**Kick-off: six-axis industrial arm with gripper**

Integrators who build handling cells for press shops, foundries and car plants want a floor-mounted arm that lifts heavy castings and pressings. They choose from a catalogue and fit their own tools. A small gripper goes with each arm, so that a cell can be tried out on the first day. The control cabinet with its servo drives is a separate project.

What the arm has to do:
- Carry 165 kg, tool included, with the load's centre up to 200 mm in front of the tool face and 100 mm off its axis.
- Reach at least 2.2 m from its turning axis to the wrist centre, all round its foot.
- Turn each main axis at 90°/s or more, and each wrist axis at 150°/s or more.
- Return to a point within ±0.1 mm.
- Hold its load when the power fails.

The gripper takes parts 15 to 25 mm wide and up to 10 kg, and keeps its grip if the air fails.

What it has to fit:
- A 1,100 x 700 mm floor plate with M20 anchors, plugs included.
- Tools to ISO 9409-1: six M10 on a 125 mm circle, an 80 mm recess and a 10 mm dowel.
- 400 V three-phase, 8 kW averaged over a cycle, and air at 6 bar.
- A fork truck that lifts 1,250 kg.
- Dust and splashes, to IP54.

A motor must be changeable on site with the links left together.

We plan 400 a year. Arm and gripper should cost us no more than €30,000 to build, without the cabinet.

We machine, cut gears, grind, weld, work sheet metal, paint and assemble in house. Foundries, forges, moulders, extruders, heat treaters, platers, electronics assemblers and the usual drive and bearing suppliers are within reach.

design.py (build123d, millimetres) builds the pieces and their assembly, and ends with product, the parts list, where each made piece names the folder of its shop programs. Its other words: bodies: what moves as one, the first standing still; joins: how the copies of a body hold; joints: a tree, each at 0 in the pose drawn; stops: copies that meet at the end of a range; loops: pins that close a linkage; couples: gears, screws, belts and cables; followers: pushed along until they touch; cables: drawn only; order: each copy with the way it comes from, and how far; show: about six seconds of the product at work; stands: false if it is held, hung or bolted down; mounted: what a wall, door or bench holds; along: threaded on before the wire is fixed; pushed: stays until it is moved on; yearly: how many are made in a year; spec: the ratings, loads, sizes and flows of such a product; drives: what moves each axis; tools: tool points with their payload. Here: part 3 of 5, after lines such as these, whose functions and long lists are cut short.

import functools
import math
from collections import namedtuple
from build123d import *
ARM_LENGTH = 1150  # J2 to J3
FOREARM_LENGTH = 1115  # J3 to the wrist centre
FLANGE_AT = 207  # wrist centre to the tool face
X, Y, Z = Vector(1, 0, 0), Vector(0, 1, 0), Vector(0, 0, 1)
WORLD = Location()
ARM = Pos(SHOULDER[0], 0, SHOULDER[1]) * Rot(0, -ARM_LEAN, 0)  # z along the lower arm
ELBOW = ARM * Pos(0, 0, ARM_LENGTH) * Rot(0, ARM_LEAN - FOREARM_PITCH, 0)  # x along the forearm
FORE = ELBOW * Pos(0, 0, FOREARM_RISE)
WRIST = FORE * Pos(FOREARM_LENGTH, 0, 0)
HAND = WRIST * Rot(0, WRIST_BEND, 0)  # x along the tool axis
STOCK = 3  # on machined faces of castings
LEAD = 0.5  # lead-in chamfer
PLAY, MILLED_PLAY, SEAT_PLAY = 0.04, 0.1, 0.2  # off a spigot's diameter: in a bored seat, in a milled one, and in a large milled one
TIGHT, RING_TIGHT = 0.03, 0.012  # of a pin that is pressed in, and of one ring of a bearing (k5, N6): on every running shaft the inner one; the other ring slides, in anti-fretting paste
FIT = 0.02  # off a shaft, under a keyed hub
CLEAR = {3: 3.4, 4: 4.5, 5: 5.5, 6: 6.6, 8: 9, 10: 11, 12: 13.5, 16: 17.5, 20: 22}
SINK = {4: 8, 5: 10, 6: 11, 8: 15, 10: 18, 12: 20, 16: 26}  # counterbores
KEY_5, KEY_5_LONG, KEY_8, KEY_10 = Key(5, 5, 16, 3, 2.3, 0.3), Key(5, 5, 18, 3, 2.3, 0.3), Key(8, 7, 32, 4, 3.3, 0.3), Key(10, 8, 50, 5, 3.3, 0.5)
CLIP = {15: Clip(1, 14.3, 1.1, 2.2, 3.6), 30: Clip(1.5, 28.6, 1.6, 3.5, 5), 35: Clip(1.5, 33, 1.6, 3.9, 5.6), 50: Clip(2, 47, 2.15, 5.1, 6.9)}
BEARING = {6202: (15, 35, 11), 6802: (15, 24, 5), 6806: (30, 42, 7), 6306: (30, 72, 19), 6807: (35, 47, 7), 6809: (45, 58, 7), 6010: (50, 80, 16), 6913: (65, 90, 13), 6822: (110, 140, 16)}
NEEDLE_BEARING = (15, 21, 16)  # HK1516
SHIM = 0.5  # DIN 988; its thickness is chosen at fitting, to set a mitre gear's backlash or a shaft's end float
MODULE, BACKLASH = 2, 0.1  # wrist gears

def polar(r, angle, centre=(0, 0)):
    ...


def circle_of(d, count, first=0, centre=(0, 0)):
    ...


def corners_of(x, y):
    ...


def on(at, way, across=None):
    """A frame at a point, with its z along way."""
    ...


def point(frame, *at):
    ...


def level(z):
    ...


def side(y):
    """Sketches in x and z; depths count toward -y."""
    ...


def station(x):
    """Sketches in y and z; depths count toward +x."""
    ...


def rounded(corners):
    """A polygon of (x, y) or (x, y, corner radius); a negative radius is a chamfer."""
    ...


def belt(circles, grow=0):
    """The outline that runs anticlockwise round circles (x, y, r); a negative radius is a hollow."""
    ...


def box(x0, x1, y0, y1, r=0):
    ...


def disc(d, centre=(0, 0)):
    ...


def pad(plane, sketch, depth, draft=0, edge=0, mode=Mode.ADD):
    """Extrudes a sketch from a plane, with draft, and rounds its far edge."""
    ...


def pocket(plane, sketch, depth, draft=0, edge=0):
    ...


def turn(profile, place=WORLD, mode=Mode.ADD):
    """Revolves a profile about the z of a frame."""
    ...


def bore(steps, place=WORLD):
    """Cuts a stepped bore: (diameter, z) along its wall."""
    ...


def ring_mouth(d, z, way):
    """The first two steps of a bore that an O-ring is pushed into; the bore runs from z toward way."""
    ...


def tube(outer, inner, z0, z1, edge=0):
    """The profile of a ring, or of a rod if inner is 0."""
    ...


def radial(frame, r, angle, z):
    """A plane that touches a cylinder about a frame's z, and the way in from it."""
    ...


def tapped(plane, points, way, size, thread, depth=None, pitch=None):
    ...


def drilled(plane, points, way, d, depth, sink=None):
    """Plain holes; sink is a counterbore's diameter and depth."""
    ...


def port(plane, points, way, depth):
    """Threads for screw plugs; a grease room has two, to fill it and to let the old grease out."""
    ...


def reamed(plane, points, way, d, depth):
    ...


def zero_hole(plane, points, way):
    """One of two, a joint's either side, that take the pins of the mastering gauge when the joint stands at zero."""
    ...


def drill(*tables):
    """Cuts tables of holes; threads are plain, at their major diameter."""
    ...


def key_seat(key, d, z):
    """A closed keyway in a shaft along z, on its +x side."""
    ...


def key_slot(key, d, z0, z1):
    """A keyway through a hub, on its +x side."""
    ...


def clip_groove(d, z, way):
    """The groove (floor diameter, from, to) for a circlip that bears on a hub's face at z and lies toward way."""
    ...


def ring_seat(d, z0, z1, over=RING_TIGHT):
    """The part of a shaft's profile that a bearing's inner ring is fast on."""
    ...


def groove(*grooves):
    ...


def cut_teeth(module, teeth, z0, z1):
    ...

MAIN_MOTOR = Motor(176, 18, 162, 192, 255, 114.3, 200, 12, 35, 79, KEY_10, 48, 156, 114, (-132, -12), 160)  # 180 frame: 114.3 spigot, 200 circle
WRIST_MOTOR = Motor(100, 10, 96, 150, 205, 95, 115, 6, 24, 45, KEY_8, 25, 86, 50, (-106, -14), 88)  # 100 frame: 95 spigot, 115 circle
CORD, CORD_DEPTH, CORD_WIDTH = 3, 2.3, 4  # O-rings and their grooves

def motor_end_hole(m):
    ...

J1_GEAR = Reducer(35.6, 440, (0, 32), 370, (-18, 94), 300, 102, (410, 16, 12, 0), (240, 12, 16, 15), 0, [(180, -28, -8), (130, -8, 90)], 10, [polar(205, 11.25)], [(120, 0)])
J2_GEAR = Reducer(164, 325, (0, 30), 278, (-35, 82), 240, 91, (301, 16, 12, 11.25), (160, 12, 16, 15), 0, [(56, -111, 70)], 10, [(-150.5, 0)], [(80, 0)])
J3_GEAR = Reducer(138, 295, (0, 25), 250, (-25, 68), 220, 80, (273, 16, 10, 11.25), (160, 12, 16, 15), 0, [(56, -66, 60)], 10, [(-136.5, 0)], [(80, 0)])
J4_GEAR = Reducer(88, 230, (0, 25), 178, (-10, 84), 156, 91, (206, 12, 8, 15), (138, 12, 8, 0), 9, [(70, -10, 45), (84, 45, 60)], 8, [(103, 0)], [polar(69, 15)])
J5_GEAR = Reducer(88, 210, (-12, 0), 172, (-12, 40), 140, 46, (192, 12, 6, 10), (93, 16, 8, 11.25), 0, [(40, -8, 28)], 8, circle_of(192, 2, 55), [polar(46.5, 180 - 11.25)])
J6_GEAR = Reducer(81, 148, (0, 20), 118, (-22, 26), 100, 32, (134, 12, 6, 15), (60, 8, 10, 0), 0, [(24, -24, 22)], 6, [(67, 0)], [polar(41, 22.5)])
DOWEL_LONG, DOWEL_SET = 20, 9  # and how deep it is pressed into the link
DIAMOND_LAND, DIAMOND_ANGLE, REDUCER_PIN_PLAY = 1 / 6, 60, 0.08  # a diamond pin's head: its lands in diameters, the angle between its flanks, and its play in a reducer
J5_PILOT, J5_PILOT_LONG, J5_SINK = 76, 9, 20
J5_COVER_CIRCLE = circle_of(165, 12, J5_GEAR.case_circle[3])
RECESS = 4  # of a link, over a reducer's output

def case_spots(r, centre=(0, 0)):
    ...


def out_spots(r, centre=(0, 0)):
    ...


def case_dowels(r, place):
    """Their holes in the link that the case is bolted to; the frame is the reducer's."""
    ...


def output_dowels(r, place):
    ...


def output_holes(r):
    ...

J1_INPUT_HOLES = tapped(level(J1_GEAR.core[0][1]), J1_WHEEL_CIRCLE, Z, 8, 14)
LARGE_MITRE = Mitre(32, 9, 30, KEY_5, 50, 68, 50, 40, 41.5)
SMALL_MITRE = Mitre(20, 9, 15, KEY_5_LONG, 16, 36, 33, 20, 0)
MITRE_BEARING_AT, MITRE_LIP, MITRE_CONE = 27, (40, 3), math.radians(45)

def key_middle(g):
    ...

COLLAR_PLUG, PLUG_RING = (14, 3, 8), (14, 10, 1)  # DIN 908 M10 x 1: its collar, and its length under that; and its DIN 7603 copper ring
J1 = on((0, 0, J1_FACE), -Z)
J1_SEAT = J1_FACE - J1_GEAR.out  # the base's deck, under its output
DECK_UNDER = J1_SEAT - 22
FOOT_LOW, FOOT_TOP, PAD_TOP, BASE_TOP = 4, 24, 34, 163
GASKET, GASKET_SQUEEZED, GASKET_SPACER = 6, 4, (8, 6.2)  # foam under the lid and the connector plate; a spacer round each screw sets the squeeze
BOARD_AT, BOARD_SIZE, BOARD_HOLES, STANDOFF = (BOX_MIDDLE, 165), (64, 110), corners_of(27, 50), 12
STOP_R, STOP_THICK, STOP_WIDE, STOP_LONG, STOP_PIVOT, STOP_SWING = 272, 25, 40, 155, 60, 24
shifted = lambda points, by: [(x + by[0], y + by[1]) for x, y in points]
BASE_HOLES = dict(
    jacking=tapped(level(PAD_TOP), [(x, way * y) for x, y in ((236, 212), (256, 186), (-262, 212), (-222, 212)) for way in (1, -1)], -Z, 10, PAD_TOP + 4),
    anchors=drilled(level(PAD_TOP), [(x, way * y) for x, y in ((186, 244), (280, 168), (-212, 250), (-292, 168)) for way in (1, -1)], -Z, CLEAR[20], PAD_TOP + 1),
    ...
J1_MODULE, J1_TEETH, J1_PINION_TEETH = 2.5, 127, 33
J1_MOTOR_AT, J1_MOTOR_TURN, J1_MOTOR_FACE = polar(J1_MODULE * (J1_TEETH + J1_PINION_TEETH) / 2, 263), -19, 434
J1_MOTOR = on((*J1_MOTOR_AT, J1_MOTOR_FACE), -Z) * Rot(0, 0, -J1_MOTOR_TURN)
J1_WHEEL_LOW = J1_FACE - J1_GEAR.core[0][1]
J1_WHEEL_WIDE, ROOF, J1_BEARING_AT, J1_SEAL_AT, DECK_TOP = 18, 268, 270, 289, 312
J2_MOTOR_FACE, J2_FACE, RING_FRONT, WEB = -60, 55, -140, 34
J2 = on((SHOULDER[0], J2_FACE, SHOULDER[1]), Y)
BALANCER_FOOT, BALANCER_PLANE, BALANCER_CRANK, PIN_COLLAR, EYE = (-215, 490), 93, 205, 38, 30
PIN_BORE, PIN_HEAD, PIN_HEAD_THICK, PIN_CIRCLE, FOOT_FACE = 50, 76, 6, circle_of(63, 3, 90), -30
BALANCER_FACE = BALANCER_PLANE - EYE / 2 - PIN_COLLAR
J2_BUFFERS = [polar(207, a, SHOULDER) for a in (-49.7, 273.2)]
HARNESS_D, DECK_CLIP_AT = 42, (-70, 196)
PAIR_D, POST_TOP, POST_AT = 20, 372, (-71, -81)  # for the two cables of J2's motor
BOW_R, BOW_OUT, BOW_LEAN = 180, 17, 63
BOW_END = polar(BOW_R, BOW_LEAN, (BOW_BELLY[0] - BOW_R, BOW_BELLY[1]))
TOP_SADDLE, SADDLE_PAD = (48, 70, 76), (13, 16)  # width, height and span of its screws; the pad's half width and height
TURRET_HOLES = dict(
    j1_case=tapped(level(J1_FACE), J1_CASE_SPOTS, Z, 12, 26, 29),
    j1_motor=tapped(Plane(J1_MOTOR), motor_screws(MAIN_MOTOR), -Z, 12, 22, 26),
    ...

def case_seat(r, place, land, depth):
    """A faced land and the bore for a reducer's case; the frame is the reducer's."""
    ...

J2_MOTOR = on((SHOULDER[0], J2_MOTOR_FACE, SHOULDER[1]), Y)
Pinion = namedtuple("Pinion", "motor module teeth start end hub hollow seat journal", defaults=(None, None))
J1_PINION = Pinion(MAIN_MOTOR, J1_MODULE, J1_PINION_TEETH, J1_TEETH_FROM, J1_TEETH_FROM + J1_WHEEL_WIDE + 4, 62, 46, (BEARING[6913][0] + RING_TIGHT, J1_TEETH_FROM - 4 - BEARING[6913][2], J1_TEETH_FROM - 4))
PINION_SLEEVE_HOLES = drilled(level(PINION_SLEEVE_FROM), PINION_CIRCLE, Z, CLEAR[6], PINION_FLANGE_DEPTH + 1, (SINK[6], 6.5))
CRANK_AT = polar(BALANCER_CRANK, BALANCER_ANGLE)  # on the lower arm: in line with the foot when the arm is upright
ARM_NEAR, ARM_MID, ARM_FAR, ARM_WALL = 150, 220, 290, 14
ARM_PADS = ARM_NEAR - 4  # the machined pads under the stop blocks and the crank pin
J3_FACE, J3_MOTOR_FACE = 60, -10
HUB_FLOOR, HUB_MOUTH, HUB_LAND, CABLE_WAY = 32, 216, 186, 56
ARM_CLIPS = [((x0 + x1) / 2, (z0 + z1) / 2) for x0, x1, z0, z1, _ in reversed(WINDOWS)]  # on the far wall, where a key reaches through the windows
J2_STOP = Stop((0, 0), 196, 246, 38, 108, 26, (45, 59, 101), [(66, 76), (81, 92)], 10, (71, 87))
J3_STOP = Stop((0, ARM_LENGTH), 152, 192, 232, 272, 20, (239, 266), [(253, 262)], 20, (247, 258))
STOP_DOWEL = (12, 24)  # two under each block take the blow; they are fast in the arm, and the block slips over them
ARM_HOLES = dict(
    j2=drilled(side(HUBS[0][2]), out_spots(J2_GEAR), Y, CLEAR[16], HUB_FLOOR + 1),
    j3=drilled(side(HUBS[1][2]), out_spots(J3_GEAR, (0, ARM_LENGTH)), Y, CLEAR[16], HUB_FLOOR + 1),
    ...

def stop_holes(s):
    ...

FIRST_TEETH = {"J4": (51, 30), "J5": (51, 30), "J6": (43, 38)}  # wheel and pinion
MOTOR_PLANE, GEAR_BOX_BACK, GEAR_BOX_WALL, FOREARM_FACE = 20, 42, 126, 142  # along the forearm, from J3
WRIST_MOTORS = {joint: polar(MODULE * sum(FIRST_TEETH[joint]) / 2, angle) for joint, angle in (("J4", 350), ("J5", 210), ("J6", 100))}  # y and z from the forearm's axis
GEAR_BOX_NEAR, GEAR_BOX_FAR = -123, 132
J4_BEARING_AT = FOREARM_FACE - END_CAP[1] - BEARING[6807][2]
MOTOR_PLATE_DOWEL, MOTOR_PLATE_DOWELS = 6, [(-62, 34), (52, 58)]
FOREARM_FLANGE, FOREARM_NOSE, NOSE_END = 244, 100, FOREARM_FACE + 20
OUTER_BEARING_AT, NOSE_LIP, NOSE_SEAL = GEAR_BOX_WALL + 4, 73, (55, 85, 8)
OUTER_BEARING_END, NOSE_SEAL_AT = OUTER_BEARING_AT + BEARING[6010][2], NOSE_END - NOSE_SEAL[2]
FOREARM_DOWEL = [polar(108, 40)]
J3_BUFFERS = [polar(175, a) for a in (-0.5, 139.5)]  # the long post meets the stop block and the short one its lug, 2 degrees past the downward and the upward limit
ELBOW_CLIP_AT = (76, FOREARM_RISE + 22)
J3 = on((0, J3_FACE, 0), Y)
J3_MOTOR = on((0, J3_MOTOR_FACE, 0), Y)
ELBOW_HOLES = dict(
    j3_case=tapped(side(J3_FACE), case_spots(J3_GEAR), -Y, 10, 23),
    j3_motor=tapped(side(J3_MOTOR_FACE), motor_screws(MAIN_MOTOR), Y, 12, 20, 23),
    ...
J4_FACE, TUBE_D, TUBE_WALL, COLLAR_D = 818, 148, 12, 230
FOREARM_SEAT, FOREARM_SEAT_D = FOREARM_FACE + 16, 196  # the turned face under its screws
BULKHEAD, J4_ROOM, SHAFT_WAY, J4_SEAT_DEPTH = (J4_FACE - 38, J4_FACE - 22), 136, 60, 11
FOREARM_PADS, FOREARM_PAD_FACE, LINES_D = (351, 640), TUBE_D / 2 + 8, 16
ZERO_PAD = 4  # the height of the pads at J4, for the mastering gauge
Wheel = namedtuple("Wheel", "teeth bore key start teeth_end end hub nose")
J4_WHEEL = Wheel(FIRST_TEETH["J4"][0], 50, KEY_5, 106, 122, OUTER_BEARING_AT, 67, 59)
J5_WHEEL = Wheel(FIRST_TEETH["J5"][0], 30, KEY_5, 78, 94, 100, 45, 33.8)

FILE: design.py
J6_WHEEL = Wheel(FIRST_TEETH["J6"][0], 15, KEY_5_LONG, 50, 66, 73, 30, 17.8)
WHEELS = {"J4": J4_WHEEL, "J5": J5_WHEEL, "J6": J6_WHEEL}
PINIONS = {joint: Pinion(WRIST_MOTOR, MODULE, FIRST_TEETH[joint][1], w.start - MOTOR_PLANE - 2, w.teeth_end - MOTOR_PLANE + 2, 44, 31) for joint, w in WHEELS.items()}
PINIONS["J4"] = PINIONS["J4"]._replace(hollow=29, journal=(BEARING[6807][0] + RING_TIGHT, J4_BEARING_AT - MOTOR_PLANE, J4_BEARING_AT + BEARING[6807][2] + 1 - MOTOR_PLANE))
NOSE_LONG = 1.5  # the part of a hub that bears on a bearing's inner ring


def wheel_profile(w):
    tip, way = MODULE * (w.teeth + 2), math.copysign(NOSE_LONG, w.end - w.start)
    return [(w.bore, w.start, -LEAD), (tip, w.start, -LEAD), (tip, w.teeth_end, -LEAD), (w.hub, w.teeth_end, 1), (w.hub, w.end - way), (w.nose, w.end - way), (w.nose, w.end), (w.bore, w.end, -0.3)]


def make_wheel(w):
    with BuildPart() as wheel:
        turn(wheel_profile(w))
        cut_teeth(MODULE, w.teeth, *sorted((w.start, w.teeth_end)))
        key_slot(w.key, w.bore, *sorted((w.start, w.end)))
    return wheel.part


Shaft = namedtuple("Shaft", "profile grooves keys")  # keys: (key, diameter, middle)
middle = lambda w: (w.start + w.end) / 2
J4_IN = J4_FACE + J4_GEAR.core[0][1]
MITRE_BACK, MITRE_FRONT = FOREARM_LENGTH - LARGE_MITRE.back, FOREARM_LENGTH - LARGE_MITRE.front
SMALL_FRONT, MIDDLE_END = FOREARM_LENGTH - SMALL_MITRE.front, MITRE_FRONT + 4
# The aluminium tube grows more than its shafts, so each is held endwise at one end only: the outer one by its 6010, the middle one by its 6306.
FLOAT, END_FLOAT = 2, 0.3  # at their free ends; and of the inner shaft, between its two ball bearings
OUTER_SHAFT = Shaft(
    [(40, J5_WHEEL.end + BEARING[6806][2] + FLOAT), (42, J5_WHEEL.end + BEARING[6806][2] + FLOAT), (42, J5_WHEEL.end, -0.3), (50, J5_WHEEL.end, -LEAD), *ring_seat(50, OUTER_BEARING_AT, OUTER_BEARING_END)[:3],
     (55, OUTER_BEARING_END, -1), (55, NOSE_END + 2), (56, NOSE_END + 4), (56, BULKHEAD[0] - 2), (55, BULKHEAD[0]), (55, J4_IN - FLOAT, -1), (50 - FIT, J4_IN - FLOAT), (50 - FIT, J4_IN + 40, -1), (40, J4_IN + 40)],
    [clip_groove(50, J4_WHEEL.start, -1)], [(KEY_5, 50, middle(J4_WHEEL)), (KEY_5, 50, J4_IN + 20)])
# Two needle bearings deep in the middle shaft steady the inner one: it whirls at 6,300 rpm, and runs at 3,780 at most.
STEADY_BORE = [(21.5, 120), (NEEDLE_BEARING[1] - FIT, 137), (20.5, 138)]  # way in, seat reamed to N6, and its drilled end: diameter, and depth from either end
MIDDLE_HOLE, REAR_SEAT = 20, [(STEADY_BORE[0][0], J6_WHEEL.end + BEARING[6802][2] + END_FLOAT), (24, J6_WHEEL.end + BEARING[6802][2] + END_FLOAT), (24, J6_WHEEL.end, -0.3)]


def seated_rod(d, start, seat, seat_end, end, over=RING_TIGHT):
    return [(0, start), (d, start, -LEAD), *ring_seat(d, seat, seat_end, over), (d, end, -LEAD), (0, end)]


def steady_bore(end, way):
    return [(d, end + way * depth) for (outer, depth), (inner, _) in zip(STEADY_BORE, [*STEADY_BORE[1:], (MIDDLE_HOLE, 0)]) for d in (outer, inner)]

MIDDLE_SHAFT = Shaft(
    [*REAR_SEAT, (30, J6_WHEEL.end, -LEAD), *ring_seat(30, J5_WHEEL.end, J5_WHEEL.end + BEARING[6806][2])[:3], (35, J5_WHEEL.end + BEARING[6806][2], -0.8), (35, MITRE_BACK - BEARING[6306][2], -0.3),
     *ring_seat(30, MITRE_BACK - BEARING[6306][2], MITRE_BACK)[1:], (30, MIDDLE_END, -LEAD), (STEADY_BORE[0][0], MIDDLE_END, -LEAD), *steady_bore(MIDDLE_END, -1), *steady_bore(J6_WHEEL.end, 1)[::-1]],
    [clip_groove(30, J5_WHEEL.start, -1), clip_groove(30, MITRE_FRONT, 1)], [(KEY_5, 30, middle(J5_WHEEL)), (KEY_5, 30, FOREARM_LENGTH - key_middle(LARGE_MITRE))])
STEADIES = [J6_WHEEL.end + STEADY_BORE[0][1] + 0.5, MIDDLE_END - STEADY_BORE[0][1] - 0.5 - NEEDLE_BEARING[2]]
BOND = 0.05  # the inner shaft is shafting of the bore's own size, so its thin 6802 is set on with retaining compound, in this gap
INNER_SHAFT = Shaft(seated_rod(15, J6_WHEEL.start - 4, J6_WHEEL.end, J6_WHEEL.end + BEARING[6802][2], SMALL_FRONT + 3, -BOND),
                    [clip_groove(15, J6_WHEEL.start - SHIM, -1), clip_groove(15, SMALL_FRONT, 1)], [(KEY_5_LONG, 15, middle(J6_WHEEL)), (KEY_5_LONG, 15, FOREARM_LENGTH - key_middle(SMALL_MITRE))])


def make_shaft(shaft):
    with BuildPart() as part:
        turn(shaft.profile)
        groove(*shaft.grooves)
        for seat in shaft.keys:
            key_seat(*seat)
    return part.part


# ---------------------------------------------------------------- wrist body; x is the forearm's axis, from the wrist centre
J4_OUT = J4_FACE + J4_GEAR.out - FOREARM_LENGTH
NECK_D, NECK_FLANGE, NECK_FLANGE_END, HEAD_D, HEAD_NEAR, HEAD_FAR, HEAD_ROOF = 88, 168, -182, 110, -50, 53, 36
NECK, NECK_SEAT, NECK_SEAT_D = Location(station(0)), J4_OUT + 15, 122
CHEEK_SEAT, CHEEK_SEAT_DEPTH, CHEEK_WAY = BEARING[6809][1] - RING_TIGHT, 14, 52  # for a bearing, and a seal outside it
NECK_GUIDE, NECK_GUIDE_FACE = (-150, 0), NECK_D / 2 + 12  # a lined clip grips the tool lines here, and another on the gear cover
J5_FACE = -96
J5 = on((0, J5_FACE, 0), Y)
NECK_BORE = [(J4_GEAR.out_d, J4_OUT - RECESS), (J4_GEAR.out_d, J4_OUT), (72, J4_OUT), (72, 0.1 - LARGE_MITRE.back), (68, 0.1 - LARGE_MITRE.back), (68, -56)]  # bearing and spacer are 0.1 short of their room, so the flange seats
WRIST_HOLES = dict(
    flange=drilled(station(J4_OUT), out_spots(J4_GEAR), X, CLEAR[8], NECK_SEAT - J4_OUT + 1),
    j5=tapped(side(HEAD_NEAR), out_spots(J5_GEAR), Y, 8, 14, 16),
    j4_dowel=output_dowels(J4_GEAR, NECK * Pos(0, 0, J4_FACE - FOREARM_LENGTH)),
    j5_dowels=output_dowels(J5_GEAR, J5),
    j4_zero=zero_hole(*radial(NECK, NECK_FLANGE / 2 + ZERO_PAD, 180, J4_OUT + 7)),
    j5_zero=zero_hole(level(HEAD_D / 2), [(0, -22)], -Z),
    guide=tapped(side(NECK_GUIDE_FACE), [NECK_GUIDE], -Y, 5, 12),
    inlet=port(station(HEAD_D / 2), [(0, 0)], -X, 20),
    outlet=port(level(HEAD_D / 2), [(0, 0)], -Z, 20),
)


def wrist_room():
    """The cored way for the shafts and the room for four mitre gears."""
    with BuildPart() as room:
        turn([(0, J4_OUT - 10), (64, J4_OUT - 10), (64, -60), (73, -58), (73, -20), (0, -20)], NECK)
        turn([(0, HEAD_NEAR - 5), (70, HEAD_NEAR - 5), (70, HEAD_NEAR + 8), (74, HEAD_NEAR + 10), (74, HEAD_ROOF, 4), (CHEEK_WAY - 2 * STOCK, HEAD_ROOF), (CHEEK_WAY - 2 * STOCK, HEAD_FAR + 5), (0, HEAD_FAR + 5)], on((0, 0, 0), Y))
    return room.part


def wrist_outside():
    with BuildPart() as body:
        turn([(0, J4_OUT - RECESS - STOCK), (NECK_FLANGE, J4_OUT - RECESS - STOCK), (NECK_FLANGE, NECK_SEAT + STOCK), (NECK_SEAT_D, NECK_SEAT + 2 * STOCK), (NECK_D, NECK_FLANGE_END + 4, 14), (NECK_D, -10), (0, -10)], NECK)
        turn(tube(HEAD_D, 0, HEAD_NEAR - STOCK, HEAD_FAR + STOCK), on((0, 0, 0), Y))
        pad(side(3 - NECK_FLANGE / 2), box(J4_OUT - 1, NECK_SEAT - 1, -14, 14, 2), 3 + ZERO_PAD, 8)
        pad(side(NECK_D / 2 - 4), disc(24, NECK_GUIDE), NECK_D / 2 - 4 - NECK_GUIDE_FACE, 8)
        pad(level(NECK_D / 2 - 3), disc(20, (NECK_FLANGE_END + 20, 0)), 8, 10, edge=2)
    return body.part


def make_wrist_body():
    with BuildPart() as body:
        add(wrist_outside())
        add(wrist_room(), mode=Mode.SUBTRACT)
        bore([(NECK_FLANGE + 2, J4_OUT - 10), (NECK_FLANGE + 2, J4_OUT - RECESS), (*NECK_BORE[0], -LEAD), NECK_BORE[1], (*NECK_BORE[2], -1), *NECK_BORE[3:]], NECK)
        turn(tube(NECK_FLANGE + 2, NECK_SEAT_D, NECK_SEAT, NECK_SEAT + 10), NECK, Mode.SUBTRACT)
        bore([(HEAD_D + 2, HEAD_NEAR - 5), (HEAD_D + 2, HEAD_NEAR), *ring_mouth(J5_PILOT, HEAD_NEAR, 1), (J5_PILOT, HEAD_NEAR + 10)], on((0, 0, 0), Y))
        bore([(HEAD_D + 2, HEAD_FAR + 5), (HEAD_D + 2, HEAD_FAR), (CHEEK_SEAT, HEAD_FAR, -LEAD), (CHEEK_SEAT, HEAD_FAR - CHEEK_SEAT_DEPTH), (CHEEK_WAY, HEAD_FAR - CHEEK_SEAT_DEPTH), (CHEEK_WAY, HEAD_ROOF - 1)], on((0, 0, 0), Y))
        drill(*WRIST_HOLES.values())
    return body.part


SPACER_LONG = -LARGE_MITRE.back - BEARING[6306][2] - J4_OUT
SPACER = [(52, 0, -LEAD), (72 - 0.1, 0, -LEAD), (72 - 0.1, SPACER_LONG, -LEAD), (62, SPACER_LONG, -LEAD), (62, 12), (46, 12), (46, 8), (52, 8)]


def make_bearing_spacer():  # holds the middle shaft's bearing and its seal
    with BuildPart() as spacer:
        turn(SPACER)
    return spacer.part


# ---------------------------------------------------------------- tilting housing; x is the tool axis, from the wrist centre
BARREL_IN, WRIST_D = -53, 220
CHEEK_IN, CHEEK_FLOOR, CHEEK_FACE, J6_FACE = 55, 70, 103, 150
CROSS_WHEEL = Wheel(45, 15, KEY_5_LONG, CHEEK_FLOOR + 28, CHEEK_FLOOR + 12, CHEEK_FLOOR + 8, 28, 21)  # two alike, on the cross shaft and the lay shaft
LAY_AT, CASE_R, CASE_WALL = MODULE * CROSS_WHEEL.teeth, 49, 12
GEAR_CASE = [(0, 0, CASE_R), (LAY_AT, 0, CASE_R)]
THROAT = [(-130, -140), (150, -140), (150, -74.5), (108, -74.5, 6), (54.5, 0, 28), (108, 74.5, 6), (150, 74.5), (150, 140), (-130, 140)]  # room for the neck at 125 degrees
SHELL = [(58, 92, 30), (100, 88, 44), (124, 78, 64)]  # along the tool axis: half width and corner radius
CARTRIDGE_D, CARTRIDGE_FLANGE, CARTRIDGE_CIRCLE = 45, 68, circle_of(56, 3)
GEAR_COVER_SCREWS = [polar(CASE_R + 5.5, a + turn_by, (x, 0)) for x, turn_by in ((LAY_AT, 180), (0, 0)) for a in (145, 215, 285, 75)]  # the first holds a guide too
J6 = on((J6_FACE, 0, 0), X, Z)
J6_SEAT_DEPTH, LAY_SEAT, MITRE_ROOM, J6_ZERO = 23, 11, 49, 330
HAND_CLAMPING = drilled(Plane(J5).offset(-STOCK), [polar(98, a) for a in (85, 145, 205, 295)], Y, 8.5, BARREL_IN - J5_FACE + STOCK + 1)
HAND_HOLES = dict(
    j5_case=tapped(Plane(J5), case_spots(J5_GEAR), Y, 6, 18),
    j5_dowels=case_dowels(J5_GEAR, J5),
    j6_case=tapped(Plane(J6), case_spots(J6_GEAR), -X, 6, 12, 14),
    j6_dowel=case_dowels(J6_GEAR, J6),
    cover=tapped(side(CHEEK_FACE), GEAR_COVER_SCREWS, -Y, 5, 14),
    cartridges=tapped(side(CHEEK_FLOOR), CARTRIDGE_CIRCLE + shifted(CARTRIDGE_CIRCLE, (LAY_AT, 0)), -Y, 5, 8.5, 10),
    j5_zero=zero_hole(level(WRIST_D / 2), [(0, BARREL_IN - 22)], -Z),
    j6_zero=zero_hole(*radial(J6, J6_GEAR.flange_d / 2, J6_ZERO, -8)),
    inlet=port(*radial(J6, J6_GEAR.flange_d / 2, 180, -J6_SEAT_DEPTH - 10), (J6_GEAR.flange_d - MITRE_ROOM) / 2 + 2),
    outlet=port(*radial(J6, J6_GEAR.flange_d / 2, 0, -J6_SEAT_DEPTH - 10), (J6_GEAR.flange_d - MITRE_ROOM) / 2 + 2),
)


def hand_room():
    """The cored seats and the room for the last pair of mitre gears."""
    with BuildPart() as room:
        turn(tube(J5_GEAR.case_d - 2 * STOCK, 0, J5_FACE - STOCK - 1, HEAD_NEAR + 2), on((0, 0, 0), Y))
        pad(side(CHEEK_FLOOR + STOCK), belt(GEAR_CASE, -STOCK), CHEEK_FLOOR - CHEEK_FACE - 1)
        turn(tube(CARTRIDGE_D - 2 * STOCK, 0, CHEEK_IN - 1, CHEEK_FACE), on((0, 0, 0), Y))
        turn([(0, -16), (CARTRIDGE_D - 2 * STOCK, -16, 6), (CARTRIDGE_D - 2 * STOCK, CHEEK_FACE), (0, CHEEK_FACE)], on((LAY_AT, 0, 0), Y))
        turn([(0, LAY_AT + 4), (MITRE_ROOM, LAY_AT + 4, 3), (MITRE_ROOM, J6_FACE - J6_SEAT_DEPTH + STOCK), (J6_GEAR.case_d - 2 * STOCK, J6_FACE - J6_SEAT_DEPTH + STOCK), (J6_GEAR.case_d - 2 * STOCK, J6_FACE + STOCK + 1), (0, J6_FACE + STOCK + 1)], NECK)
    return room.part


def hand_outside():
    radius = J6_GEAR.flange_d / 2
    with BuildPart() as hand:
        loft([station(x) * box(-half, half, -radius, radius, r) for x, half, r in SHELL] + [station(138) * box(-radius, radius, -radius, radius, radius - 2)])
        turn(tube(2 * radius - 0.4, 0, 130, J6_FACE + STOCK), NECK)
        pocket(side(CHEEK_IN), rounded([c for c in THROAT]), CHEEK_IN - BARREL_IN)
        turn([(0, J5_FACE - STOCK), (WRIST_D - 2, J5_FACE - STOCK), (WRIST_D, BARREL_IN, 4), (0, BARREL_IN)], on((0, 0, 0), Y))
        pad(side(CHEEK_IN), belt(GEAR_CASE, CASE_WALL + 1), CHEEK_IN - CHEEK_FACE - STOCK, 1)
    return hand.part


def make_tilting_housing():
    with BuildPart() as hand:
        add(hand_outside())
        add(hand_room(), mode=Mode.SUBTRACT)
        bore([(WRIST_D + 2, -STOCK), (WRIST_D + 2, 0), *ring_mouth(J5_GEAR.case_d, 0, 1), (J5_GEAR.case_d, BARREL_IN - J5_FACE)], J5)
        case_seat(J6_GEAR, J6, J6_GEAR.flange_d + 2, J6_SEAT_DEPTH)
        pocket(side(CHEEK_FACE), belt(GEAR_CASE, CASE_WALL + 2), -STOCK)
        pocket(side(CHEEK_FLOOR), belt(GEAR_CASE), CHEEK_FLOOR - CHEEK_FACE)
        for x, low in ((0, CHEEK_IN), (LAY_AT, LAY_SEAT)):
            bore([(CARTRIDGE_D, low), (CARTRIDGE_D, CHEEK_FLOOR, -LEAD), (CARTRIDGE_D + 4, CHEEK_FLOOR), (CARTRIDGE_D + 4, CHEEK_FLOOR + 1)], on((x, 0, 0), Y))
        drill(HAND_CLAMPING, *HAND_HOLES.values())
    return hand.part


COVER_RIM, COVER_HIGH, COVER_CROWN = 7, 16, 184
WRIST_COVER = [(0, 3), (150, 3), (150, 0, -LEAD), (208, 0, -LEAD), (208, COVER_RIM, -1), (COVER_CROWN, COVER_RIM), (COVER_CROWN, COVER_HIGH, -2), (0, COVER_HIGH)]
COVER_HOLES = drilled(level(COVER_HIGH), [(x, -y) for x, y in case_spots(J5_GEAR)], -Z, CLEAR[6], COVER_HIGH + 1, (13, COVER_HIGH - COVER_RIM))
CROWN_HOLES = drilled(level(COVER_HIGH), [(x, -y) for x, y in J5_COVER_CIRCLE], -Z, CLEAR[4], COVER_HIGH + 1, (SINK[4], 5))


def make_wrist_cover():
    with BuildPart() as cover:
        turn(WRIST_COVER)
        drill(COVER_HOLES, CROWN_HOLES)
    return cover.part


GEAR_COVER_THICK = COLLAR_PLUG[2]  # its plugs stop on their collars, and end inside it
GEAR_COVER_HOLES = dict(
    screws=drilled(level(0), GEAR_COVER_SCREWS, Z, CLEAR[5], GEAR_COVER_THICK + 1),
    ports=tapped(level(0), [(-32, 0), (LAY_AT + 14, -28)], Z, 10, GEAR_COVER_THICK + 2, pitch=1),
)


def make_gear_cover():
    with BuildPart() as cover:
        pad(level(0), belt(GEAR_CASE, CASE_WALL), GEAR_COVER_THICK)
        drill(*GEAR_COVER_HOLES.values())
    return cover.part


# Two like cartridges carry the cross shaft and the lay shaft; z is the distance from their mitre gear's apex
CARTRIDGE_BEARINGS = (SMALL_MITRE.back, CROSS_WHEEL.end - BEARING[6202][2])
CARTRIDGE_SEAT, CARTRIDGE_WAY = BEARING[6202][1], 31
CARTRIDGE = [(CARTRIDGE_SEAT, SMALL_MITRE.back, -0.3), (CARTRIDGE_D - FIT, SMALL_MITRE.back, -1), (CARTRIDGE_D - FIT, CHEEK_FLOOR), (CARTRIDGE_FLANGE, CHEEK_FLOOR, -LEAD), (CARTRIDGE_FLANGE, CROSS_WHEEL.end, -LEAD),
             (CARTRIDGE_SEAT, CROSS_WHEEL.end, -0.3), (CARTRIDGE_SEAT, CARTRIDGE_BEARINGS[1]), (CARTRIDGE_WAY, CARTRIDGE_BEARINGS[1]), (CARTRIDGE_WAY, SMALL_MITRE.back + BEARING[6202][2]), (CARTRIDGE_SEAT, SMALL_MITRE.back + BEARING[6202][2])]
CARTRIDGE_HOLES = drilled(level(CROSS_WHEEL.end), CARTRIDGE_CIRCLE, -Z, CLEAR[5], 9, (9, 5))
SPINDLE = Shaft(seated_rod(15, SMALL_MITRE.front - 3, SMALL_MITRE.back, CROSS_WHEEL.end, CROSS_WHEEL.start + 3), [clip_groove(15, SMALL_MITRE.front, -1), clip_groove(15, CROSS_WHEEL.start, 1)],
                [(KEY_5_LONG, 15, key_middle(SMALL_MITRE)), (KEY_5_LONG, 15, middle(CROSS_WHEEL))])


def make_cartridge():
    with BuildPart() as cartridge:
        turn(CARTRIDGE)
        drill(CARTRIDGE_HOLES)
    return cartridge.part


# ---------------------------------------------------------------- tool flange and gripper; z is the tool axis, from the wrist centre
TOOL = HAND * on((0, 0, 0), X, Z)  # the jaws move along x, and +y is the near side
J6_OUT, FLANGE_D, FLANGE_RECESS = J6_FACE + J6_GEAR.out, 146, 80  # holes, dowel and recess are those of ISO 9409-1-125-6-M10
FLANGE_CIRCLE, FLANGE_DOWEL = circle_of(125, 6), [polar(62.5, 30)]
TOOL_FLANGE = [(0, J6_OUT), (J6_GEAR.out_d, J6_OUT), (J6_GEAR.out_d, J6_OUT - RECESS, -LEAD), (FLANGE_D, J6_OUT - RECESS, -1), (FLANGE_D, FLANGE_AT, -1), (FLANGE_RECESS, FLANGE_AT, -LEAD), (FLANGE_RECESS, FLANGE_AT - 6), (0, FLANGE_AT - 6)]
FLANGE_GROOVE = (FLANGE_D - 4, FLANGE_AT - 16, FLANGE_AT - 13)
FLANGE_HOLES = dict(
    output=drilled(level(FLANGE_AT - 6), out_spots(J6_GEAR), -Z, CLEAR[10], 20, (SINK[10], 11)),
    tool=tapped(level(FLANGE_AT), FLANGE_CIRCLE, -Z, 10, 20, 24),
    dowel=reamed(level(FLANGE_AT), FLANGE_DOWEL, -Z, 10, 12),
)
FLANGE_JIG_HOLES = dict(output_dowel=output_dowels(J6_GEAR, Pos(0, 0, J6_FACE)), zero=zero_hole(*radial(WORLD, FLANGE_D / 2, J6_ZERO, FLANGE_AT - 6.5)))


def make_tool_flange():
    with BuildPart() as flange:
        turn(TOOL_FLANGE)
        groove(FLANGE_GROOVE)
        drill(*FLANGE_HOLES.values(), *FLANGE_JIG_HOLES.values())
    return flange.part


# The gripper is one tool of many, and carries far less than the arm: 800 N a finger holds 12 kg by friction, with a safety factor of two.
ADAPTER, BODY_BACK, BODY = (106, 100), 243, (70, 42)  # half sizes, and where the gripper's body starts
RIB, RIB_HIGH, SPIGOT_HIGH = (BODY[0] + 0.05, 100, 42), 13, 5
PISTON_BORE, BORE_END, JAW_FLOOR, BODY_FRONT, PISTON_ROD = 63, 268, 278, 305, 14
PISTON_STROKE, JAW_STROKE, JAW_IN, JAW_THICK, CAM_PIN = 12, 8, 8, 16, 6
PIN_AT, CAM_PIN_LONG, JAW_PLAY = 285.5, 60, 0.1  # with the jaws open
SHOE, SHOE_AT, SHOE_WAY_END = (14, 12, 6), 24.4, 35  # a shoe on each end of the cam pin takes the twist of the two jaws off the piston
BODY_SCREWS, BODY_SEAL = corners_of(40, 33), 72
SENSORS, SOCKETS = [(59, 292), (-59, 292)], [(56, 258), (-56, 258)]
GALLERY_AT, BODY_PORT = FLANGE_AT + 14, (0, BORE_END - 1.5)
ADAPTER_HOLES = dict(
    flange=drilled(level(BODY_BACK), [at for at in FLANGE_CIRCLE if abs(at[1]) > BODY[1]], -Z, CLEAR[10], BODY_BACK - FLANGE_AT + 1, (SINK[10], 22)),  # beside the body, so the gripper comes off whole
    dowel=reamed(level(FLANGE_AT), FLANGE_DOWEL, Z, 10, 12),
    body=tapped(level(BODY_BACK), BODY_SCREWS, -Z, 6, 16),
    air=drilled(level(BODY_BACK), [(0, -24)], -Z, 5, BODY_BACK - GALLERY_AT),
    clip=tapped(side(-ADAPTER[1]), [(78, GALLERY_AT)], Y, 6, 12),
    gallery=port(side(-ADAPTER[1]), [(0, GALLERY_AT)], Y, ADAPTER[1] - 20),
)


def adapter_ribs():
    return [box(*sorted((way * RIB[0], way * RIB[1])), -RIB[2], RIB[2], 4) for way in (1, -1)]


def make_adapter_plate():
    with BuildPart() as plate:
        pad(level(FLANGE_AT), box(-ADAPTER[0], ADAPTER[0], -ADAPTER[1], ADAPTER[1], 5), BODY_BACK - FLANGE_AT)
        pad(level(FLANGE_AT), disc(FLANGE_RECESS - PLAY), -SPIGOT_HIGH)
        for rib in adapter_ribs():
            pad(level(BODY_BACK), rib, RIB_HIGH)
        drill(*ADAPTER_HOLES.values())
    return plate.part


BODY_OUTLINE = [(*c, 4) for c in corners_of(*BODY)]
BODY_HOLES = dict(
    screws=drilled(level(BODY_FRONT), BODY_SCREWS, -Z, CLEAR[6], BODY_FRONT - BODY_BACK + 1),
    rod=reamed(level(BORE_END), [(0, 0)], Z, PISTON_ROD, BODY_FRONT - BORE_END + 1),
    sensors=drilled(side(BODY[1]), SENSORS, -Y, 8.2, BODY[1] - JAW_IN - JAW_THICK + 1),
    leads=drilled(side(BODY[1]), SOCKETS, -Y, 9, BODY[1] + 1),
    sockets=tapped(side(-BODY[1]), SOCKETS, Y, 10, 8, BODY[1] + 1, pitch=1),
    small_screws=tapped(side(BODY[1]), [(x, z + dz) for spots, dz in ((SENSORS, 9), (SOCKETS, -8)) for x, z in spots], -Y, 3, 8),
    port=tapped(side(-BODY[1]), [BODY_PORT], Y, 5, 5.5, 12),
    pin=drilled(side(-BODY[1]), [(0, PIN_AT)], Y, 6.6, BODY[1] - SHOE_WAY_END + 2),
    punch=drilled(side(BODY[1]), [(0, PIN_AT)], -Y, 5, BODY[1] - SHOE_WAY_END + 2),  # to press the cam pin out again
)
ROD_SEAL = (PISTON_ROD, 22, 4)
BODY_GROOVES, BODY_GROOVE_DEPTH = [belt([(-40, z, 2.5), (40, z, 2.5)]) for z in (259, 276)], 1.5  # along the near face


def jaw_ways():
    return [box(-BODY[0] - 8, BODY[0] + 8, *sorted((way * (JAW_IN - JAW_PLAY / 2), way * (JAW_IN + JAW_THICK + JAW_PLAY / 2)))) for way in (1, -1)] + [box(-9, 9, -JAW_IN - 8, JAW_IN + 8)]


def shoe_way():
    return box(-SHOE[0] / 2, SHOE[0] / 2, -SHOE_WAY_END, SHOE_WAY_END, 4.5)


def make_gripper_body():
    with BuildPart() as body:
        pad(level(BODY_BACK), rounded(BODY_OUTLINE), BODY_FRONT - BODY_BACK)
        bore([(PISTON_BORE + 2, BODY_BACK), (PISTON_BORE, BODY_BACK + 1), (PISTON_BORE, BORE_END), (ROD_SEAL[1], BORE_END), (ROD_SEAL[1], BORE_END + ROD_SEAL[2])])
        turn(tube(BODY_SEAL + CORD_WIDTH, BODY_SEAL - CORD_WIDTH, BODY_BACK, BODY_BACK + CORD_DEPTH), mode=Mode.SUBTRACT)
        for way in (*jaw_ways(), shoe_way()):
            pocket(level(BODY_FRONT), way, JAW_FLOOR - BODY_FRONT)
        for sketch in BODY_GROOVES:
            pocket(side(BODY[1]), sketch, BODY_GROOVE_DEPTH)
        drill(*BODY_HOLES.values())
    return body.part


PISTON = [(0, BODY_BACK), (28, BODY_BACK, -LEAD), (28, BODY_BACK + 2.5), (PISTON_BORE - 0.1, BODY_BACK + 2.5, -0.3), (PISTON_BORE - 0.1, BODY_BACK + 10.5, -0.3), (30, BODY_BACK + 10.5), (30, BORE_END - PISTON_STROKE, -LEAD),
          (PISTON_ROD - 0.05, BORE_END - PISTON_STROKE), (PISTON_ROD - 0.05, PIN_AT + 7, -1), (0, PIN_AT + 7)]
PISTON_GROOVE = (PISTON_BORE - 5, BODY_BACK + 4.5, BODY_BACK + 8.5)
PISTON_HOLE = reamed(side(-PISTON_ROD / 2), [(0, PIN_AT)], Y, CAM_PIN - TIGHT, PISTON_ROD + 1)


def make_piston():
    with BuildPart() as piston:
        turn(PISTON)
        groove(PISTON_GROOVE)
        drill(PISTON_HOLE)
    return piston.part


SHOE_OUTLINE, SHOE_HOLE = [(*c, 1) for c in corners_of((SHOE[0] - JAW_PLAY) / 2, SHOE[1] / 2)], drilled(level(SHOE[2]), [(0, 0)], -Z, CAM_PIN + 0.1, SHOE[2] + 1)


def make_guide_shoe():
    with BuildPart() as shoe:
        pad(level(0), rounded(SHOE_OUTLINE), SHOE[2])
        drill(SHOE_HOLE)
    return shoe.part


GRIPPER_COVER, COVER_BOSS = 6, (14, 30, 11)
FINGER_FOOT, FINGER_TIP = BODY_FRONT + GRIPPER_COVER + 1, 485
FINGER_SCREWS, FINGER_DOWELS = [(53, 320), (39, 332)], [(38, 321), (54, 333)]  # the dowels carry the grip's moment
JAW_LOW, JAW_HIGH = JAW_FLOOR + JAW_PLAY / 2, BODY_FRONT - JAW_PLAY / 2
JAW = [(-52, JAW_LOW, 1), (62, JAW_LOW, 1), (62, 340, 3), (30, 340, 3), (30, JAW_HIGH, 6), (-52, JAW_HIGH, 1)]
JAW_SLOT = [(share * JAW_STROKE, PIN_AT + share * PISTON_STROKE, CAM_PIN / 2 + 0.08) for share in (-0.04, 1.04)]  # a little longer than the stroke
JAW_HOLES = drilled(level(0), FINGER_SCREWS, Z, CLEAR[6], JAW_THICK + 1, (SINK[6], 6))
JAW_DOWEL_HOLES, FINGER_DOWEL_HOLES = reamed(level(0), FINGER_DOWELS, Z, 6 + TIGHT, JAW_THICK + 2), reamed(level(2 * JAW_IN), FINGER_DOWELS, -Z, 6 - TIGHT, 2 * JAW_IN + 2)
FINGER_EDGE = 1.5
FINGER = [(30, FINGER_FOOT, 2), (62, FINGER_FOOT, 2), (62, 336, 4), (54, 344, 8), (54, 452, 10), (40, FINGER_TIP, 2), (14, FINGER_TIP, 2), (14, 460, 2), (21, 453, 8), (21, 334, 2), (30, 325, 8)]
FINGER_HOLES = tapped(level(2 * JAW_IN), FINGER_SCREWS, -Z, 6, 2 * JAW_IN + 2)
GRIPPER_COVER_OUTLINE = [(BODY[0], -BODY[1], 4), (BODY[0], 6, 1), (COVER_BOSS[0], 6, 5), (COVER_BOSS[0], 26, 5), (BODY[0], 26, 1), (BODY[0], BODY[1], 4)]
GRIPPER_COVER_OUTLINE += [(-x, -y, r) for x, y, r in GRIPPER_COVER_OUTLINE]
GRIPPER_COVER_HOLES = drilled(level(GRIPPER_COVER), BODY_SCREWS, -Z, CLEAR[6], GRIPPER_COVER + 1)


def make_jaw():
    with BuildPart() as jaw:
        pad(level(0), rounded(JAW), JAW_THICK)
        pocket(level(0), belt(JAW_SLOT), JAW_THICK)
        drill(JAW_HOLES, JAW_DOWEL_HOLES)
    return jaw.part


def make_finger():
    with BuildPart() as finger:
        pad(level(0), rounded(FINGER), 2 * JAW_IN)
        chamfer(finger.faces().filter_by(Axis.Z).edges(), FINGER_EDGE)
        drill(FINGER_HOLES, FINGER_DOWEL_HOLES)
    return finger.part


def cover_boss():
    return box(1 - COVER_BOSS[0], COVER_BOSS[0] - 1, -COVER_BOSS[1], COVER_BOSS[1], 4)


def make_gripper_cover():
    with BuildPart() as cover:
        pad(level(0), rounded(GRIPPER_COVER_OUTLINE), GRIPPER_COVER)
        pad(level(GRIPPER_COVER), cover_boss(), COVER_BOSS[2])
        drill(GRIPPER_COVER_HOLES)
    return cover.part


def make_jaw_sensor():
    with BuildPart() as sensor:
        pad(level(0), box(-8, 8, -8, 14, 1.5), 7)
        turn(tube(8, 0, 1 + JAW_IN + JAW_THICK - BODY[1], 0))
        drill(drilled(level(7), [(0, 9)], -Z, CLEAR[3], 7, (6, 3)))
    return sensor.part


def make_lead_elbow():
    """Turns a sensor's lead into the body, on its way to the socket on the far side."""
    with BuildPart() as elbow:
        pad(level(0), box(-8, 8, -12, 6, 1.5), 7)
        turn(tube(8.6, 0, -12, 0))
        drill(drilled(level(7), [(0, -8)], -Z, CLEAR[3], 7, (6, 3)))
    return elbow.part


SOCKET_LONG, FITTING_TOP, FITTING_SIDE, VALVE_TOP, VALVE_SIDE = 12, 25, (20, 0, 11), 38, (26, 0, 14)  # the mouths of the sensors' sockets, the tee and the check valve


def make_sensor_socket():
    with BuildPart() as socket:
        turn([(0, -6), (10, -6, -LEAD), (10, 1), (8, 1), (8, SOCKET_LONG, -LEAD), (5.5, SOCKET_LONG), (5.5, 5), (0, 5)])
        pad(level(0), rounded(circle_of(15, 6)), 3)
    return socket.part


def push_in(place, long):
    """A mouth for a 6 mm tube; body and release collar as one"""
    turn([(0, 0), (11.8, 0), (11.8, long - 2.5, -0.6), (8, long - 2.5), (8, long - 1.4), (10, long - 1.4), (10, long, -0.3), (0, long)], place)


def air_ways(bottom, d, top, side_mouth):
    long, _, high = side_mouth
    bore([(d, bottom), (d, top - 9), (6.2, top - 9), (6.2, top)])
    bore([(d, 0), (d, long - 11), (6.2, long - 11), (6.2, long)], on((0, 0, high), X))


def make_air_fitting():  # a tee: the line that opens the jaws also lifts the check valve
    with BuildPart() as fitting:
        turn(tube(5, 0, -4, 1, 0.4))
        pad(level(0), rounded(circle_of(13.9, 6)), 4)
        push_in(WORLD, FITTING_TOP)
        turn(tube(10, 0, 0, 8), on((0, 0, FITTING_SIDE[2]), X))
        push_in(on((7, 0, FITTING_SIDE[2]), X), FITTING_SIDE[0] - 7)
        air_ways(-4, 2.5, FITTING_TOP, FITTING_SIDE)
    return fitting.part


def make_check_valve():  # shuts the closing air in, so that the jaws keep their grip if the supply fails or a tube comes off; its poppet isn't drawn
    with BuildPart() as valve:
        turn([(0, -7), (10, -7, -LEAD), (10, 0), (16, 0), (16, 24, -1), (0, 24)])
        pad(level(24), rounded(circle_of(15, 6)), 4)
        push_in(Pos(0, 0, 24), VALVE_TOP - 24)
        push_in(on((0, 0, VALVE_SIDE[2]), X), VALVE_SIDE[0])
        air_ways(-7, 4, VALVE_TOP, VALVE_SIDE)
        turn(tube(5, 0, 20, 26))  # the pilot's piston
    return valve.part


# ---------------------------------------------------------------- where the gears, shafts and screws lie
def mesh(driver, teeth, follower, other_teeth, contact):
    """Turns the follower's frame until its teeth fall into the driver's; gives that frame, and the follower's turns for one of the driver's."""
    runs, angles = [], []
    for frame in (driver, follower):
        local = Plane(frame).to_local_coords(Vector(contact))
        runs.append(Plane(frame).z_dir.cross(Vector(contact) - frame.position))
        angles.append(math.degrees(math.atan2(local.Y, local.X)))
    way = math.copysign(1, runs[0].dot(runs[1]))
    phase = (0.5 + way * angles[0] * teeth / 360) % 1
    return follower * Rot(0, 0, angles[1] - phase * 360 / other_teeth), way * teeth / other_teeth


def heads(frame, holes, grip=0):
    """Where screws go into tapped holes through a grip."""
    return [frame * on(spot - holes.way * grip, -holes.way) for spot in holes.spots]


def clocking(frame, spot, z, way, centre=(0, 0)):
    """Where a pin stands in a face, with its head toward way and its x along the radius."""
    return frame * on((*spot, z - way * DOWEL_SET), Z * way, Vector(spot) - Vector(centre))


def case_pin(joint, k=0):
    r, frame = REDUCERS[joint]
    return clocking(frame, r.case_dowels[k], 0, -1 if r is J5_GEAR else 1)


def output_pin(joint):
    """J5's is pressed into the reducer, so that the tilting housing passes over the wrist body's face."""
    r = REDUCERS[joint][0]
    return clocking(OUTPUTS[joint], r.out_dowels[0], r.out, 1 if r is J5_GEAR else -1)


def keyed(frame, key, d, z):
    return frame * on((d / 2 - key.shaft, 0, z), X, Z)


def clipped(frame, d, z, way):
    return frame * Pos(0, 0, z - CLIP[d].thick * (way < 0))


SHAFTS = FORE * Location(station(0))
REDUCERS = {"J1": (J1_GEAR, J1), "J2": (J2_GEAR, J2), "J3": (J3_GEAR, ELBOW * J3), "J4": (J4_GEAR, SHAFTS * Pos(0, 0, J4_FACE)), "J5": (J5_GEAR, HAND * J5), "J6": (J6_GEAR, TOOL * Pos(0, 0, J6_FACE))}
OUTPUTS = {**{joint: frame for joint, (_, frame) in REDUCERS.items()}, "J2": ARM * on((0, J2_FACE, 0), Y), "J3": ARM * on((0, J3_FACE, ARM_LENGTH), Y), "J5": WRIST * J5}
MOTORS = {"J1": J1_MOTOR, "J2": J2_MOTOR, "J3": ELBOW * J3_MOTOR, **{joint: SHAFTS * Pos(*at, MOTOR_PLANE) for joint, at in WRIST_MOTORS.items()}}
MAIN_JOINTS, WRIST_JOINTS = ("J1", "J2", "J3"), ("J4", "J5", "J6")
CENTRE_WHEEL, APEX = Pos(0, 0, J1_WHEEL_LOW), WRIST * on((0, 0, 0), -X, Y)
ROTORS, FIRST_STAGE = dict(MOTORS), {}
ROTORS["J1"], FIRST_STAGE["J1"] = mesh(CENTRE_WHEEL, J1_TEETH, J1_MOTOR, J1_PINION_TEETH, Vector(J1_MOTOR_AT) * (J1_TEETH / (J1_TEETH + J1_PINION_TEETH)))
for joint, at in WRIST_MOTORS.items():
    wheel_teeth, pinion_teeth = FIRST_TEETH[joint]
    ROTORS[joint], FIRST_STAGE[joint] = mesh(SHAFTS, wheel_teeth, MOTORS[joint], pinion_teeth, point(SHAFTS, *(Vector(at) * (wheel_teeth / (wheel_teeth + pinion_teeth)))))
LARGE_R, SMALL_R = MODULE * LARGE_MITRE.teeth / 2, MODULE * SMALL_MITRE.teeth / 2
J5_MITRE, J5_MITRE_RATIO = mesh(APEX, LARGE_MITRE.teeth, WRIST * on((0, 0, 0), -Y), LARGE_MITRE.teeth, point(WRIST, -LARGE_R, -LARGE_R, 0))
CROSS, CROSS_RATIO = mesh(APEX, SMALL_MITRE.teeth, WRIST * on((0, 0, 0), Y), SMALL_MITRE.teeth, point(WRIST, -SMALL_R, SMALL_R, 0))
LAY, LAY_RATIO = mesh(CROSS, CROSS_WHEEL.teeth, HAND * on((LAY_AT, 0, 0), Y), CROSS_WHEEL.teeth, point(HAND, MODULE * CROSS_WHEEL.teeth / 2, 0, 0))

J6_MITRE, J6_MITRE_RATIO = mesh(LAY, SMALL_MITRE.teeth, TOOL * Pos(0, 0, LAY_AT), SMALL_MITRE.teeth, point(HAND, LAY_AT + SMALL_R, SMALL_R, 0))
INPUTS = {**{joint: frame for joint, (_, frame) in REDUCERS.items()}, "J5": J5_MITRE * Pos(0, 0, -J5_FACE) * Rot(180, 0, 0), "J6": J6_MITRE * Pos(0, 0, J6_FACE - LAY_AT)}
CARTRIDGES = [HAND * on((x, 0, 0), Y) for x in (0, LAY_AT)]
SMALL_MITRES = [APEX, CROSS, LAY, J6_MITRE]
PINS = [on((BALANCER_FOOT[0], BALANCER_FACE, BALANCER_FOOT[1]), Y, -X), ARM * on((CRANK_AT[0], ARM_PADS, CRANK_AT[1]), -Y)]
BUFFERS = [frame * on((x, face, z), Y) for frame, face, spots in ((WORLD, J2_FACE, J2_BUFFERS), (ELBOW, J3_FACE, J3_BUFFERS)) for x, z in spots]  # the last is the short one
SWING, STOP_PIN_AT = Pos(STOP_R, 0, STOP_PIVOT) * Rot(-STOP_SWING, 0, 0), Pos(-STOP_R, 0)
LID_AT = BASE_TOP + GASKET_SQUEEZED
STOPS = [ARM * Location(side(ARM_PADS)) * Pos(*s.centre) for s in (J2_STOP, J3_STOP)]
JAWS = [TOOL * Rot(0, 0, a) * Location(side(JAW_IN + JAW_THICK)) for a in (0, 180)]
FINGERS = [jaw * Pos(0, 0, JAW_THICK) for jaw in JAWS]
GEAR_COVER = HAND * Location(side(CHEEK_FACE + GEAR_COVER_THICK))
COVER_PORTS = heads(GEAR_COVER, GEAR_COVER_HOLES["ports"])
HARNESS_CLIPS = [Pos(*DECK_CLIP_AT, DECK_TOP), *[ARM * on((x, ARM_FAR - ARM_WALL, z), -Y) for x, z in ARM_CLIPS], ELBOW * on((ELBOW_CLIP_AT[0], GEAR_BOX_FAR, ELBOW_CLIP_AT[1]), Y, Z)]
PAIR_CLIP = Pos(*POST_AT, POST_TOP) * Rot(0, 0, -90)
TOP_SADDLE_AT = Pos(BOW_END[0], -SADDLE_PAD[1], BOW_END[1]) * Rot(0, -BOW_LEAN, 0) * on((0, 0, 0), -Y, Z)
SHOES = [TOOL * Rot(0, 0, a) * on((0, SHOE_AT, PIN_AT), Y) for a in (0, 180)]
LINE_CLIPS = [*[SHAFTS * on((FOREARM_PAD_FACE, 0, z), X, Y) for z in FOREARM_PADS], heads(TOOL, ADAPTER_HOLES["clip"])[0] * Rot(0, 0, 180)]
LINE_GUIDES = [heads(WRIST, WRIST_HOLES["guide"])[0] * Rot(0, 0, -90), heads(HAND, HAND_HOLES["cover"], GEAR_COVER_THICK)[0] * Rot(0, 0, 90)]
BOARD = Pos(*BOARD_AT, FOOT_TOP + STANDOFF)
EARTHS = [heads(frame, holes["earth"])[0] * Rot(0, 0, angle) for frame, holes, angle in ((WORLD, BASE_HOLES, 0), (WORLD, TURRET_HOLES, 180), (ARM, ARM_HOLES, -90), (ELBOW, ELBOW_HOLES, 90))]
EARTH_WASHER = 0.7  # serrated, between the bare iron and the lug
LUGS = [at * Pos(0, 0, EARTH_WASHER) for at in EARTHS]
VALVE, FITTING = heads(TOOL, ADAPTER_HOLES["gallery"])[0] * Rot(0, 0, 45), heads(TOOL, BODY_HOLES["port"])[0]
SENSOR_SOCKETS = heads(TOOL, BODY_HOLES["sockets"])
on_gripper = lambda spots: [TOOL * on((x, BODY[1], z), Y, -X) for x, z in spots]
BEARINGS = {
    6822: [Pos(0, 0, J1_BEARING_AT)],
    6010: [SHAFTS * Pos(0, 0, OUTER_BEARING_AT)],
    6913: [J1_MOTOR * Pos(0, 0, J1_PINION.seat[1])],
    6807: [SHAFTS * Pos(*WRIST_MOTORS["J4"], J4_BEARING_AT)],
    6806: [SHAFTS * Pos(0, 0, J5_WHEEL.end), APEX * Pos(0, 0, MITRE_BEARING_AT)],
    6306: [SHAFTS * Pos(0, 0, MITRE_BACK - BEARING[6306][2])],
    6802: [SHAFTS * Pos(0, 0, J6_WHEEL.end)],
    6809: [CARTRIDGES[0] * Pos(0, 0, HEAD_FAR - CHEEK_SEAT_DEPTH)],
    6202: [at * Pos(0, 0, z) for at in CARTRIDGES for z in CARTRIDGE_BEARINGS],
}
# Where a spigot or a round dowel centres a face, the pin that clocks it is a diamond pin. Its head's play takes up three times as much along the radius
DOWELS = {  # diameter and length; then each piece that one is pressed into, and its place
    "Wrist dowel": (J5_GEAR.dowel, DOWEL_LONG, [("Tilting housing", case_pin("J5"))]),
    "Motor plate dowel": (MOTOR_PLATE_DOWEL, DOWEL_LONG, [("Elbow housing", heads(ELBOW, ELBOW_HOLES["dowels"], -DOWEL_LONG / 2)[0])]),
    "Stop dowel": (*STOP_DOWEL, [("Lower arm", at) for at in heads(ARM, ARM_HOLES["stop_dowels"], -STOP_DOWEL[1] / 2)]),
}
DIAMOND_PINS = {  # diameter and play; then likewise
    "Main diamond pin": (J1_GEAR.dowel, REDUCER_PIN_PLAY, [("Base", output_pin("J1")), ("Turret", case_pin("J1")), ("Turret", case_pin("J2")),
                                                           ("Lower arm", output_pin("J2")), ("Lower arm", output_pin("J3")), ("Elbow housing", case_pin("J3"))]),
    "Wrist diamond pin": (J4_GEAR.dowel, REDUCER_PIN_PLAY, [("Elbow housing", clocking(SHAFTS, FOREARM_DOWEL[0], FOREARM_FACE, 1)), ("Forearm", case_pin("J4")), ("Wrist body", output_pin("J4")),
                                                            ("Tilting housing", case_pin("J5", 1)), ("J5 reducer output", output_pin("J5"))]),
    "J6 diamond pin": (J6_GEAR.dowel, REDUCER_PIN_PLAY, [("Tilting housing", case_pin("J6")), ("Tool flange", output_pin("J6"))]),
    "Motor plate diamond pin": (MOTOR_PLATE_DOWEL, FIT, [("Elbow housing", clocking(SHAFTS, MOTOR_PLATE_DOWELS[1], GEAR_BOX_BACK, -1, MOTOR_PLATE_DOWELS[0]))]),
    "Tool diamond pin": (FLANGE_HOLES["dowel"].d, FIT, [("Tool flange", clocking(TOOL, FLANGE_DOWEL[0], FLANGE_AT, 1))]),
}
DOWEL_COPIES = [(f"{name}-{k}", link, at) for name, (*_, seats) in {**DOWELS, **DIAMOND_PINS}.items() for k, (link, at) in enumerate(seats, 1)]
FOREARM_WASHERS = heads(ELBOW, ELBOW_HOLES["forearm"], FOREARM_SEAT - FOREARM_FACE)
COVER_WASHERS = heads(HAND, HAND_HOLES["j5_case"], COVER_RIM - J5_GEAR.flange[0])
SCREWS = {  # size, length, places
    "J1 case screw": (12, 55, heads(WORLD, TURRET_HOLES["j1_case"], J1_GEAR.flange[1])),
    "J1 output screw": (16, 50, heads(J1, output_holes(J1_GEAR), J1_SEAT - DECK_UNDER)),
    "Centre wheel screw": (8, 30, heads(J1, J1_INPUT_HOLES, J1_WHEEL_WIDE)),
    "Sleeve screw": (6, 20, heads(WORLD, BASE_HOLES["sleeve"], 8)),
    "Main motor screw": (12, 35, [at for frame, holes in ((WORLD, TURRET_HOLES["j1_motor"]), (WORLD, TURRET_HOLES["j2_motor"]), (ELBOW, ELBOW_HOLES["j3_motor"])) for at in heads(frame, holes, MAIN_MOTOR.plate)]),
    "Pinion sleeve screw": (6, 20, heads(J1_MOTOR, PINION_SLEEVE_HOLES, -PINION_SLEEVE_HOLES.sink[1])),
    "Stop pin screw": (8, 20, heads(WORLD, TURRET_HOLES["stop_screw"])),
    "J1 pinion screw": (12, 30, heads(ROTORS["J1"], motor_end_hole(MAIN_MOTOR), 5)),
    "J2 case screw": (12, 55, heads(WORLD, TURRET_HOLES["j2_case"], J2_GEAR.flange[1])),
    "Arm screw": (16, 60, [at for joint in ("J2", "J3") for at in heads(OUTPUTS[joint], output_holes(REDUCERS[joint][0]), HUB_FLOOR)]),
    "J3 case screw": (10, 45, heads(ELBOW, ELBOW_HOLES["j3_case"], J3_GEAR.flange[1])),
    "Stop screw": (12, 30, [at for frame, s in zip(STOPS, (J2_STOP, J3_STOP)) for at in heads(frame, stop_holes(s), -12)]),
    "Pin screw": (6, 16, heads(WORLD, TURRET_HOLES["pin"], PIN_HEAD_THICK) + heads(ARM, ARM_HOLES["pin"], PIN_HEAD_THICK)),
